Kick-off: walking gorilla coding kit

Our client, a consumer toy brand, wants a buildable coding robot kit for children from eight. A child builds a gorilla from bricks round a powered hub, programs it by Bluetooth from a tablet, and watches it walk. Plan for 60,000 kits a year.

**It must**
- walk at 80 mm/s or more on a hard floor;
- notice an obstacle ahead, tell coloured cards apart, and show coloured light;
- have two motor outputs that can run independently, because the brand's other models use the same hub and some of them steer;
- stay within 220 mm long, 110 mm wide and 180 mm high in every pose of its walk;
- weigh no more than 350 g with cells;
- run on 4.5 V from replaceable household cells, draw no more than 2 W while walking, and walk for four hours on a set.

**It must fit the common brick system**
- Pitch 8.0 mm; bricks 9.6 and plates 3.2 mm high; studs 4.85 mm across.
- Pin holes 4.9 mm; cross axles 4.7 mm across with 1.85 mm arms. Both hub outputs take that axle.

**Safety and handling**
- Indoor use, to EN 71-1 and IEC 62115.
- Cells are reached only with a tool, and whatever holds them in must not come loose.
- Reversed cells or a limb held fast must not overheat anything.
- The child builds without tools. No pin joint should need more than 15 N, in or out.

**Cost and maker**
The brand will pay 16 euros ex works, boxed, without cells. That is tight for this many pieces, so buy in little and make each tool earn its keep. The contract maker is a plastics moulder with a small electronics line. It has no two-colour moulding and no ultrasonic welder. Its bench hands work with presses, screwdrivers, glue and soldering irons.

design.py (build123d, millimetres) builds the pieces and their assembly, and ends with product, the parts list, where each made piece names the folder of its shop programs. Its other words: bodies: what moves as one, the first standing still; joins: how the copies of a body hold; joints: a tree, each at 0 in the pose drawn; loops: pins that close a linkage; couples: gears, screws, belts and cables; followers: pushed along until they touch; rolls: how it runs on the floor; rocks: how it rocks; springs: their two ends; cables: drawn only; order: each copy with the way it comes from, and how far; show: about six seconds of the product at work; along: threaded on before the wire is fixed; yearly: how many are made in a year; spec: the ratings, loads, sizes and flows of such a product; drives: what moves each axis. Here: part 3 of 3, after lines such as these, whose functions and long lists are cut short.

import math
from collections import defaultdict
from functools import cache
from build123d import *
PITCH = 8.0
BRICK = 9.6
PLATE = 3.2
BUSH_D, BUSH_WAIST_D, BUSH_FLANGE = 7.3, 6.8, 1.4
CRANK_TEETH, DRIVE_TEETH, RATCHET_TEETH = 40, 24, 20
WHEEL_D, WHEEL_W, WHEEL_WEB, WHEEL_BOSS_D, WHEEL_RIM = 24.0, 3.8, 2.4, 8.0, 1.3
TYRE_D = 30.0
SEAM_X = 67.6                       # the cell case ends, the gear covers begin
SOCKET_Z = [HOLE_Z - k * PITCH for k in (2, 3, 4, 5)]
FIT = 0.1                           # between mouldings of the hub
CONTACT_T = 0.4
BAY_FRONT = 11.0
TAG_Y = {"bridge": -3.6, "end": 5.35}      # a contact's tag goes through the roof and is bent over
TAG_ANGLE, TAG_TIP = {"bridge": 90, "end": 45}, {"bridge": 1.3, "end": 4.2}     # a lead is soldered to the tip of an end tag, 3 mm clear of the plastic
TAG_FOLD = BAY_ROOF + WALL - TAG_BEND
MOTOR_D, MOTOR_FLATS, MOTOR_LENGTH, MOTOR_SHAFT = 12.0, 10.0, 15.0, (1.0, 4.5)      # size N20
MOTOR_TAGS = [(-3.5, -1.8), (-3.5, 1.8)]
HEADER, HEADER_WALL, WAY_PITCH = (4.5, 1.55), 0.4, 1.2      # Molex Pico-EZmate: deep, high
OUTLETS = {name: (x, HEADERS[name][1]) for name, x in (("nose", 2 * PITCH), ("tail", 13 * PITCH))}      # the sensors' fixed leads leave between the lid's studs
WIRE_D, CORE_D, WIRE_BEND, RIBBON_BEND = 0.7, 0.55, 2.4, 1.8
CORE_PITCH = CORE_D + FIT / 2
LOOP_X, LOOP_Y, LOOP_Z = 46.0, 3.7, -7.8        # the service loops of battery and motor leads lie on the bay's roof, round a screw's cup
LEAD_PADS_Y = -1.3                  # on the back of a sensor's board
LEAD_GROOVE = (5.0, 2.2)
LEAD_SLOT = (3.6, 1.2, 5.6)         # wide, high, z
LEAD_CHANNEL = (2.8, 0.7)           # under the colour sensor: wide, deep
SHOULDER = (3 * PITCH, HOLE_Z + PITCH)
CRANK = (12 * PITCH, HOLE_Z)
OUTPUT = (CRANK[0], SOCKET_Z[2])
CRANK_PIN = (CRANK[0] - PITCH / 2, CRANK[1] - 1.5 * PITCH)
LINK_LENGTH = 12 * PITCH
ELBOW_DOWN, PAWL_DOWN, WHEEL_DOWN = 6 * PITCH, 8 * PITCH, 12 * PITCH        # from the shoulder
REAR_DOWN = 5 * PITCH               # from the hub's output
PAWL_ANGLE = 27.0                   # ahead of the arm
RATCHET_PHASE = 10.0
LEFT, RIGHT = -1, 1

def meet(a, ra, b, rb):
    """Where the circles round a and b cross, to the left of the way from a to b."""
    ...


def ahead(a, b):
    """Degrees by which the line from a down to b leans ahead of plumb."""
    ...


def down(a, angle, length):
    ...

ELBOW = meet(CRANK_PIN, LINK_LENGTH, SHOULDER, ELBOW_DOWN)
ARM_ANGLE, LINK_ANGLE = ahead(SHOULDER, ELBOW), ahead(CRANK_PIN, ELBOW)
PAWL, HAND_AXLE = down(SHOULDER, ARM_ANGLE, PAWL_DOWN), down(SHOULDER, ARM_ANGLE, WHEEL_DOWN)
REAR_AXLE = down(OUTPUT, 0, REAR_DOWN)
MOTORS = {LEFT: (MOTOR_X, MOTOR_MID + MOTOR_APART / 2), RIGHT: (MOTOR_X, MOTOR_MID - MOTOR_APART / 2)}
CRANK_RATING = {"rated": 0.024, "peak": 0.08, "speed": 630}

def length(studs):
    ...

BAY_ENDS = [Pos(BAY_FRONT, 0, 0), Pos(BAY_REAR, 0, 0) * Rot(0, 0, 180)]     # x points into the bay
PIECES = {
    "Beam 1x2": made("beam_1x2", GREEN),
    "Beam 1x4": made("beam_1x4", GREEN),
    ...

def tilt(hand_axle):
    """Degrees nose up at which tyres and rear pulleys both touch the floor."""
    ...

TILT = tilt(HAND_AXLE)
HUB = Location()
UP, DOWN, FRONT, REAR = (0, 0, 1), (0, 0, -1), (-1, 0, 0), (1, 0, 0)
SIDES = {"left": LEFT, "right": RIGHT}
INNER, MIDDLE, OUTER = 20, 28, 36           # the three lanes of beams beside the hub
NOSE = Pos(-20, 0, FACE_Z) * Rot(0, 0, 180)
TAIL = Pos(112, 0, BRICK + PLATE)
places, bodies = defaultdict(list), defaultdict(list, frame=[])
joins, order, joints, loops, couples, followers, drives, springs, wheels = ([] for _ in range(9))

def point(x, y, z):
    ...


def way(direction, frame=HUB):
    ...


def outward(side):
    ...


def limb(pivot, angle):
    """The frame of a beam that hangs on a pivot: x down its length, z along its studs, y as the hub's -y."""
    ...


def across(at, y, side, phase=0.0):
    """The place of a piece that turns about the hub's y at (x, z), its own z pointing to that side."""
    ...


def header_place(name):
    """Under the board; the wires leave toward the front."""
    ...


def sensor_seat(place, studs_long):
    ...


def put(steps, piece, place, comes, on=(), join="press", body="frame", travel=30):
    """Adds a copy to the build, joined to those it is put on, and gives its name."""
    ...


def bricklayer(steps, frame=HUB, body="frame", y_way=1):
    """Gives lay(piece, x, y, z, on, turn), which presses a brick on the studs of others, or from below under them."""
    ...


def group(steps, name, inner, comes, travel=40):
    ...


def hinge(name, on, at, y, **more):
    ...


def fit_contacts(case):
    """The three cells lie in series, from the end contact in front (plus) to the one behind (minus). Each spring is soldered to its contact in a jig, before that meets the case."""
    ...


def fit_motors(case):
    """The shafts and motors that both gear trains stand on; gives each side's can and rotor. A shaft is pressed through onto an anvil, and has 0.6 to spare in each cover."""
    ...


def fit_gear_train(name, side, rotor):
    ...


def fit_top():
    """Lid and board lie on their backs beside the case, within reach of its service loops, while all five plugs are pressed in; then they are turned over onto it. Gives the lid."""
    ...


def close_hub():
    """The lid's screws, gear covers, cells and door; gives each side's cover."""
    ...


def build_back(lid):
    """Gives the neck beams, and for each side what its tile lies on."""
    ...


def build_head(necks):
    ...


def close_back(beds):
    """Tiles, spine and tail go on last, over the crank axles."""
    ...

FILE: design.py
# ---------------------------------------------------------------- each side: leg, crank, arm and link
def build_leg(name, side, cover, output_gear):
    """Fixed to the gear cover by two pins; it bears the drive axle. Gives the drive gear."""
    steps, out, inward, wheel = [], outward(side), outward(-side), f"{name} rear wheel"
    pins = [put(order, "Black pin", across((OUTPUT[0], z), side * 16, side), out, [cover], "snap") for z in (SOCKET_Z[0], SOCKET_Z[3])]
    leg = limb(OUTPUT, 0)
    lay = bricklayer(steps, leg, y_way=-side)
    thigh = lay("Beam 1x12", 0, INNER, 0)
    joins.extend([thigh, pin, "snap"] for pin in pins)
    lay("Steep slope", -40, INNER, BRICK, [thigh], 180)
    drive_axle = put(steps, "Drive axle", across(OUTPUT, side * INNER, side), out, [output_gear], body=f"{name} output")
    drive_gear = put(steps, "Drive gear", across(OUTPUT, side * MIDDLE, side), out, [drive_axle], body=f"{name} output")
    heel = lay("Dark plate 2x3", REAR_DOWN, MIDDLE, -PLATE, [thigh], 90, below=True)
    pinned = []     # the pin's collar lies between spacer and shin, so these are pinned together before they go on the heel
    spacer = put(pinned, "Beam 1x2", leg * Pos(REAR_DOWN, -side * MIDDLE, 0), out, [heel])
    ankle_pin = put(pinned, "Black pin", across(REAR_AXLE, side * 32, side, 90), out, [spacer], "snap")
    shin = put(pinned, "Beam 1x6", leg * Pos(24, -side * OUTER, 0), out, [heel])
    joins.append([shin, ankle_pin, "snap"])
    group(steps, f"{name} shin", pinned, way(UP, leg))
    instep = [lay("White plate 1x3", 28, MIDDLE, BRICK, [thigh, shin], 90), lay("White plate 2x3", REAR_DOWN, MIDDLE, BRICK, [thigh, spacer, shin], 90)]
    toe_plate = lay("White plate 1x2", 44, 32, BRICK + PLATE, instep[1:], 90)
    for y in (MIDDLE, OUTER):
        lay("Curve 1x3", 36, y, BRICK + PLATE, [*instep, toe_plate], 180)
    rear_pin = put(steps, "Axle pin", across(REAR_AXLE, side * 16, side), inward, [thigh], "snap", wheel)
    pulleys = [put(steps, "Wheel", across(REAR_AXLE, side * y, side), inward, [rear_pin], body=wheel) for y in (14, 10)]
    group(order, f"{name} leg", steps, out)
    hinge(wheel, "frame", REAR_AXLE, side * INNER)
    wheels.append([wheel, pulleys[0]])
    return drive_gear


def build_crank(name, side, drive_gear, motor, joiner):
    """The joiner goes round with the left axle, and takes the right one with it. Gives the crank pin."""
    out, crank = outward(side), f"{name} crank"
    crank_axle = put(order, "Crank axle", across(CRANK, side * 16, side), out, [joiner] if side == LEFT else [], body=crank, travel=40)
    if side == RIGHT:
        couples.append({"follows": crank, "drive": "left crank", "ratio": 1, "between": [crank_axle, joiner]})
    crank_gear = put(order, "Crank gear", across(CRANK, side * MIDDLE, side), out, [crank_axle], body=crank)
    hinge(crank, "frame", CRANK, side * INNER)
    couples.append({"follows": f"{name} output", "drive": crank, "ratio": -CRANK_TEETH / DRIVE_TEETH, "between": [drive_gear, crank_gear]})
    drives.append({"joint": crank, "by": motor, **CRANK_RATING})
    return put(order, "Pivot pin", across(CRANK_PIN, side * 32, side, 90), out, [crank_gear], "snap", crank)


def build_arm(name, side, case):
    """The shoulder post, and on it the arm with its hand, wheels and ratchet."""
    steps, out, inward, arm, wheel = [], outward(side), outward(-side), f"{name} arm", f"{name} hand wheel"
    pins = [put(order, "Blue pin", across((SHOULDER[0], z), side * 16, side), out, [case], "snap") for z in SOCKET_Z[:2]]
    post = put(order, "Shoulder post", limb(SHOULDER, 0) * Pos(24, -side * INNER, 0), out, pins, "snap")
    shoulder_pin = put(order, "Pivot pin", across(SHOULDER, side * 24, side, 90), out, [post], "snap")

    lay = bricklayer(steps, limb(SHOULDER, ARM_ANGLE), arm, -side)
    bone = lay("Beam 1x16", 40, MIDDLE, 0)
    joins.append([bone, shoulder_pin, "snap"])
    backing = [lay("Curve 1x6", 8, MIDDLE, BRICK, [bone], 180), lay("Axle brick", ELBOW_DOWN, MIDDLE, BRICK, [bone]), lay("Orange brick 1x2", 68, 32, BRICK, [bone], 90)]
    wrist = lay("Orange brick 1x4", 88, MIDDLE, BRICK, [bone])
    under = [lay("Orange holed plate 2x8", 48, 32, 2 * BRICK, [*backing, wrist]), lay("White plate 1x3", 92, MIDDLE, 2 * BRICK, [wrist])]
    forearm = lay("Orange holed plate 2x8", 72, 32, 2 * BRICK + PLATE, under)
    lay("Low slope", 92, 32, 2 * BRICK + 2 * PLATE, [forearm], 180)
    lay("Tile 1x4", 100, 32, 3 * BRICK, [lay("Hand", 104, 32, 2 * BRICK, [forearm])], 90)

    ratchet = put(steps, "Ratchet gear", across(HAND_AXLE, side * INNER, side, RATCHET_PHASE), inward, body=wheel)
    hand_axle = put(steps, "Stop axle", across(HAND_AXLE, side * 32, side, RATCHET_PHASE), inward, [ratchet], body=wheel, travel=40)
    for k, y in enumerate((34, 38), 1):
        tyred, at = [], across(HAND_AXLE, side * y, side, RATCHET_PHASE)
        put(tyred, "Tyre", at, out, [put(tyred, "Wheel", at, out, [hand_axle], body=wheel)], body=wheel)
        group(steps, f"{wheel} {k}", tyred, out)
    pawl_pin = put(steps, "Pivot pin", across(PAWL, side * 24, side, 90), inward, [bone], "snap", arm)
    pawl = put(steps, "Pawl beam", limb(PAWL, ARM_ANGLE + PAWL_ANGLE) * Pos(8, -side * INNER, 0), inward, [pawl_pin], "snap", f"{name} pawl")
    group(order, arm, steps, out, 60)
    hinge(arm, "frame", SHOULDER, side * 24)
    hinge(wheel, arm, HAND_AXLE, side * MIDDLE)     # it turns forward only, as the pawl locks it the other way
    hinge(f"{name} pawl", arm, PAWL, side * 24, range=[-3, 12])       # free on its pin: this is its swing at work
    followers.append({"joint": f"{name} pawl", "between": [pawl, ratchet], "toward": -1})


def build_link(name, side, crank_pin):
    """From the crank pin to the arm's elbow, where its axle pin clicks into the arm's long beam."""
    steps, link = [], f"{name} link"
    lay = bricklayer(steps, limb(CRANK_PIN, LINK_ANGLE), link, -side)
    rod = lay("Beam 1x12", 40, OUTER, 0)
    lay("White plate 1x6", 16, OUTER, BRICK, [rod])
    lay("White plate 1x6", 16, OUTER, -PLATE, [rod], below=True)
    eye = lay("Axle brick", LINK_LENGTH, OUTER, 0, [lay("White plate 1x8", 72, OUTER, -PLATE, [rod], below=True)])
    lay("Tile 1x8", 72, OUTER, BRICK, [rod, eye])
    put(steps, "Axle pin", across(ELBOW, side * 32, -side, 90 - LINK_ANGLE), outward(-side), [eye], body=link)
    joins.append([rod, crank_pin, "snap"])
    group(order, link, steps, outward(side))
    hinge(link, f"{name} crank", CRANK_PIN, side * 32)
    loops.append({"between": [link, f"{name} arm"], "at": point(ELBOW[0], side * 32, ELBOW[1]), "axis": [0, 1, 0]})


def build():
    case = put(order, "Hub case", HUB, UP)
    fit_contacts(case)
    motors = fit_motors(case)
    outputs = {side: fit_gear_train(name, side, motors[side][1]) for name, side in SIDES.items()}
    put(order, "Light strip", HUB, way(UP))
    lid = fit_top()
    covers = close_hub()
    necks, beds = build_back(lid)
    build_head(necks)
    joiner = put(order, "Axle joiner", across(CRANK, 0, LEFT), way(UP), body="left crank")
    for name, side in SIDES.items():
        crank_pin = build_crank(name, side, build_leg(name, side, covers[side], outputs[side]), motors[side], joiner)
        build_arm(name, side, case)
        build_link(name, side, crank_pin)
    close_back(beds)


# ---------------------------------------------------------------- the leads
def lead(d, finish, bend, *corners):
    """A wire that runs straight from corner to corner, and round each on an arc."""
    corners = [Vector(corner) for corner in corners]
    headings = [(b - a).normalized() for a, b in zip(corners, corners[1:])]
    stations = [(corners[0], headings[0])]
    for corner, before, after in zip(corners[1:], headings, headings[1:]):
        cut = bend * math.tan(math.radians(before.get_angle(after) / 2))
        stations += [(at, heading) for at, heading in ((corner - before * cut, before), (corner + after * cut, after)) if (at - stations[-1][0]).length > FIT]
    stations.append((corners[-1], headings[-1]))
    return {"d": d, "finish": finish, "through": [["frame", point(*at), way(heading)] for at, heading in stations]}


def into_plug(name, off, run):
    """The last two corners of a wire, off the middle of its plug."""
    face = (header_place(name) * Pos(HEADER[0] / 2 - HEADER_WALL, off, (HEADER[1] + HEADER_WALL) / 2)).position
    return face + Vector(FRONT) * run, face


def service_loop(side, layer):
    """Forward on that side of the cup and back on the other: 50 mm to spare."""
    z = LOOP_Z + layer * (WIRE_D + FIT / 2)
    return (SEAM_X + 0.5, side * LOOP_Y, z), (LOOP_X, side * LOOP_Y, z), (LOOP_X, -side * LOOP_Y, z), (SEAM_X + 3, -side * LOOP_Y, z)


def battery_leads():
    """Each starts at the tip of an end contact's tag; the red one runs back along the bay's roof, and is as long as the black one with its loop."""
    slant, tip, y = math.radians(TAG_ANGLE["end"]), TAG_TIP["end"], TAG_Y["end"]
    plus, minus = ((end * Pos(CONTACT_T - tip * math.sin(slant), y, TAG_FOLD + CONTACT_T + tip * math.cos(slant))).position for end in BAY_ENDS)
    return [lead(WIRE_D, "red plastic", WIRE_BEND, plus, (BAY_FRONT + 2, y, plus.Z), (BAY_FRONT + PITCH, y, LOOP_Z), (LOOP_X, y, LOOP_Z), (LOOP_X + PITCH, y - 0.3, plus.Z),
                 (SEAM_X + 1, y - 0.3, plus.Z), *into_plug("battery", WAY_PITCH / 2, 2.5)),
            lead(WIRE_D, "black plastic", WIRE_BEND, minus, *service_loop(LEFT, 4)[:3], (SEAM_X, LOOP_Y, LOOP_Z + 4 * (WIRE_D + FIT / 2)), *into_plug("battery", -WAY_PITCH / 2, 2.5))]


def motor_leads(name, side):
    """Both wires climb in front of the motors, clear of the other motor's pinion and of a pin in the cover, and cross to their plug by a service loop."""
    (x, z), (back, apart) = MOTORS[side], MOTOR_TAGS[1]
    tag, y, wires = x + back - WIRE_D, -side * (MOTOR_LENGTH / 2 + WIRE_D), []
    for k, finish in enumerate(("red plastic", "black plastic")):
        start, loop = (tag, y, z + apart - 2 * apart * k), service_loop(-side, 2 - side - k)
        climb = (tag - WIRE_BEND - FIT / 2 - k * (WIRE_D + FIT / 2), y)
        wires.append(lead(WIRE_D, finish, WIRE_BEND, start, (*climb, start[2]), (*climb, loop[0][2] - 2.5), *loop, *into_plug(f"{name} motor", side * (k - 0.5) * WAY_PITCH, 2.5)))
    return wires


def into_hub(name, off, z):
    """A ribbon's core from z above its grommet: down through lid and board, forward under its header, and back into the plug."""
    x, y = OUTLETS[name]
    turn, face = into_plug(name, off, RIBBON_BEND + 2 * HEADER_WALL)
    low = face.Z - 2 * RIBBON_BEND
    return (x, y + off, z), (x, y + off, low), (turn.X, y + off, low), turn, face


def sensor_leads(off):
    """One core of each ribbon; neither passes a closed hole of a brick. The nose's, 130 mm outside the hub, runs down the hollow neck and lies in a loop under the back.
    The tail's, 90 mm, runs down its groove, under its housing and round the end of the spine."""
    nose, tail = ((sensor_seat(*sensor) * Pos(0, LEAD_PADS_Y, 0)).position + Vector(0, off, 0) for sensor in ((NOSE, 1), (TAIL, 2)))
    front, end = (TAIL.position.X + sense * length(2) / 2 for sense in (-1, 1))
    slot_z, under = TAIL.position.Z + LEAD_SLOT[2], TAIL.position.Z + LEAD_CHANNEL[1] / 2
    folds, aside = [BRICK - LEAD_CHANNEL[1] / 2 - 2 * k * RIBBON_BEND for k in range(3)], OUTLETS["tail"][1] + off
    groove, rear, fore = front + LEAD_GROOVE[1] - RIBBON_BEND, end + RIBBON_BEND, CRANK[0] + BUSH_D / 2 + 1
    return [lead(CORE_D, "grey plastic", RIBBON_BEND, nose, nose + Vector(5, 0, 0), (2.5 * PITCH, off, folds[0] - 2), (7.5 * PITCH, off, folds[0] - 2), (7.5 * PITCH, off, folds[2]),
                 *into_hub("nose", off, folds[2])),
            lead(CORE_D, "grey plastic", RIBBON_BEND, tail, tail - Vector(2, 0, 0), (front + 4.5, off, slot_z), (groove, off, slot_z), (groove, off, under), (rear, off, under),
                 (rear, off, folds[0]), (fore, off, folds[0]), (fore, off, folds[1]), (end, aside, folds[1]), (end, aside, folds[2]), *into_hub("tail", off, folds[2]))]


# ---------------------------------------------------------------- the walk
def stance(turn):
    """The arm's angle, the body's tilt, and the span from hand wheel to rear wheel on the floor, with the cranks turned so far."""
    throw, start = math.dist(CRANK, CRANK_PIN), ahead(CRANK, CRANK_PIN)
    angle = ahead(SHOULDER, meet(down(CRANK, start + turn, throw), LINK_LENGTH, SHOULDER, ELBOW_DOWN))
    hand = down(SHOULDER, angle, WHEEL_DOWN)
    return angle, tilt(hand), math.sqrt(math.dist(hand, REAR_AXLE) ** 2 - ((TYRE_D - WHEEL_D) / 2) ** 2)


def walk(strides=4, step=20, seconds=1.3):
    """While the arms reach out their wheels roll; while they pull the pawls lock them, the body rears up on its pulleys, and these follow."""
    moves, gone, clicked = [{"light": True, "seconds": 0.6}], 0.0, 0.0
    for turn in range(step, 360 * strides + 1, step):
        (angle_0, tilt_0, span_0), (angle, tilted, span) = stance(turn - step), stance(turn)
        swing = angle - angle_0 + tilted - tilt_0
        if span > span_0:
            clicked -= math.degrees((span - span_0) / (TYRE_D / 2)) + swing
        else:
            gone += span_0 - span - math.radians(swing) * TYRE_D / 2
        move = {"rock": round(tilted - TILT, 1), "roll": round(gone + math.radians(tilted - TILT) * WHEEL_D / 2, 1)}
        move |= {"left crank": turn, **{f"{name} hand wheel": round(clicked, 1) for name in SIDES}}
        moves.append({"move": move, "seconds": seconds * step / 360, "steady": True})
    return moves


@cache
def shape(folder):
    return globals()["make_" + folder]()


def copies(piece):
    solid = shape(PIECES[piece].get("folder", piece.lower().replace(" ", "_")))
    return [place * solid for place in places[piece]]


build()

if __name__ == "__main__":
    assembly = Compound(children=[
        *copies("Beam 1x2"),  # Beam 1x2
        *copies("Beam 1x4"),  # Beam 1x4
        *copies("Beam 1x6"),  # Beam 1x6
        *copies("Beam 1x8"),  # Beam 1x8
        *copies("Beam 1x12"),  # Beam 1x12
        *copies("Beam 1x16"),  # Beam 1x16
        *copies("Shoulder post"),  # Shoulder post
        *copies("Pawl beam"),  # Pawl beam
        *copies("Axle brick"),  # Axle brick
        *copies("Side stud brick"),  # Side stud brick
        *copies("Yellow brick 1x2"),  # Yellow brick 1x2
        *copies("Orange brick 1x2"),  # Orange brick 1x2
        *copies("Orange brick 1x4"),  # Orange brick 1x4
        *copies("White brick 1x4"),  # White brick 1x4
        *copies("Orange brick 2x4"),  # Orange brick 2x4
        *copies("Orange plate 1x2"),  # Orange plate 1x2
        *copies("White plate 1x2"),  # White plate 1x2
        *copies("White plate 1x3"),  # White plate 1x3
        *copies("White plate 1x4"),  # White plate 1x4
        *copies("White plate 1x6"),  # White plate 1x6
        *copies("White plate 1x8"),  # White plate 1x8
        *copies("White plate 2x2"),  # White plate 2x2
        *copies("White plate 2x3"),  # White plate 2x3
        *copies("Dark plate 2x3"),  # Dark plate 2x3
        *copies("Orange holed plate 2x6"),  # Orange holed plate 2x6
        *copies("Orange holed plate 2x8"),  # Orange holed plate 2x8
        *copies("White holed plate 2x8"),  # White holed plate 2x8
        *copies("Tile 1x4"),  # Tile 1x4
        *copies("Tile 1x8"),  # Tile 1x8
        *copies("Slope 1x2"),  # Slope 1x2
        *copies("Steep slope"),  # Steep slope
        *copies("Low slope"),  # Low slope
        *copies("Inverted slope"),  # Inverted slope
        *copies("Curve 1x3"),  # Curve 1x3
        *copies("Curve 1x6"),  # Curve 1x6
        *copies("Arch"),  # Arch
        *copies("Hand"),  # Hand
        *copies("Eye"),  # Eye
        *copies("Ear"),  # Ear
        *copies("Round plate 2x2"),  # Round plate 2x2
        *copies("Round plate 4x4"),  # Round plate 4x4
        *copies("Pivot pin"),  # Pivot pin
        *copies("Black pin"),  # Black pin
        *copies("Blue pin"),  # Blue pin
        *copies("Axle pin"),  # Axle pin
        *copies("Drive axle"),  # Drive axle
        *copies("Crank axle"),  # Crank axle
        *copies("Stop pin"),  # Stop pin
        *copies("Pin sleeve"),  # Pin sleeve
        *copies("Stop axle"),  # Stop axle
        *copies("Axle joiner"),  # Axle joiner
        *copies("Crank gear"),  # Crank gear
        *copies("Drive gear"),  # Drive gear
        *copies("Ratchet gear"),  # Ratchet gear
        *copies("Wheel"),  # Wheel
        *copies("Tyre"),  # Tyre
        *copies("Hub case"),  # Hub case
        *copies("Hub lid"),  # Hub lid
        *copies("Cell door"),  # Cell door
        *copies("Left gear cover"),  # Left gear cover
        *copies("Right gear cover"),  # Right gear cover
        *copies("Light strip"),  # Light strip
        *copies("Button"),  # Button
        *copies("Pinion"),  # Pinion
        *copies("First gear"),  # First gear
        *copies("Second gear"),  # Second gear
        *copies("Output gear"),  # Output gear
        *copies("Bridge contact"),  # Bridge contact
        *copies("End contact"),  # End contact
        *copies("Cell spring"),  # Cell spring
        *copies("Main board"),  # Main board
        *copies("Infrared board"),  # Infrared board
        *copies("Colour board"),  # Colour board
        *copies("Nose housing"),  # Nose housing
        *copies("Tail housing"),  # Tail housing
        *copies("Sensor face"),  # Sensor face
        *copies("Motor can"),  # Motor can
        *copies("Motor rotor"),  # Motor rotor
        *copies("Gear shaft"),  # Gear shaft
        *copies("Case screw"),  # Case screw
        *copies("Door screw"),  # Door screw
        *copies("Door clip"),  # Door clip
        *copies("Insert"),  # Insert
        *copies("Cell"),  # Cell
        *copies("Cell tape"),  # Cell tape
        *copies("Lead bead"),  # Lead bead
        *copies("Nose potting"),  # Nose potting
        *copies("Lead grommet"),  # Lead grommet
        *copies("Infrared emitter"),  # Infrared emitter
        *copies("Infrared receiver"),  # Infrared receiver
        *copies("Switch"),  # Switch
        *copies("Plunger"),  # Plunger
        *copies("Power header"),  # Power header
        *copies("Sensor header"),  # Sensor header
        *copies("Power plug"),  # Power plug
        *copies("Sensor plug"),  # Sensor plug
    ])

product = {
    "name": "Gorilla, a walking toy robot of building bricks",
    "yearly": 60000,
    "pieces": PIECES,
    "bodies": bodies,
    "joins": joins,
    "joints": joints,
    "loops": loops,
    "couples": couples,
    "followers": followers,
    "drives": drives,
    "springs": springs,
    "rolls": {"along": FRONT, "wheels": wheels},
    "rocks": {"axis": [0, 1, 0], "centre": point(REAR_AXLE[0], 0, REAR_AXLE[1]), "range": [-6, 13]},      # the arms pitch the body on its rear pulleys
    # Battery rail: three AA cells, 4.5 V, 1.1 A with both motors stalled; red and black wire to J1, a 1.5 A resettable fuse,
    #   a transistor against reversed cells, and a power switch that the button closes and the controller holds.
    # Logic rail: MCP1700 regulator, 3.3 V, 40 mA, for the nRF52810 Bluetooth controller and both sensors.
    # Right and left motor: 0.1 A walking, 0.5 A at stall (0.4 on spent cells), each on one bridge of the DRV8847, by two wires from J2 and J3.
    #   Both return through a shunt of 0.15 ohm: the bridges chop at 1 A, and the controller, which reads it, flashes red and stops both motors
    #   after two seconds over 0.3 A. So no winding (6.4 ohm) takes more than 0.6 W for long.
    # Lights: two RGB lamps on the board, on the battery rail, 70 mA.
    # Infrared sensor: ribbon of four from J4, to an output for its lamp and an analogue input. Colour sensor: ribbon of four from J5, on I2C.
    #   Both are plugged once, inside the hub; every core keeps its side, with ground to the left and 3.3 V to the right at both ends.
    # There is no brake, encoder or stop button: the controller lets go of the battery rail at a second press, and stops the motors when the radio link is lost.
    #   The joiner ties both cranks together, so the two motors are run the same way and share the load.
    "cables": [*battery_leads(), *motor_leads("left", LEFT), *motor_leads("right", RIGHT), *[core for k in range(4) for core in sensor_leads((k - 1.5) * CORE_PITCH)]],
    "order": order,
    "show": walk(),
    "spec": {"grams": 290, "volts": 4.5, "watts": 2},
}
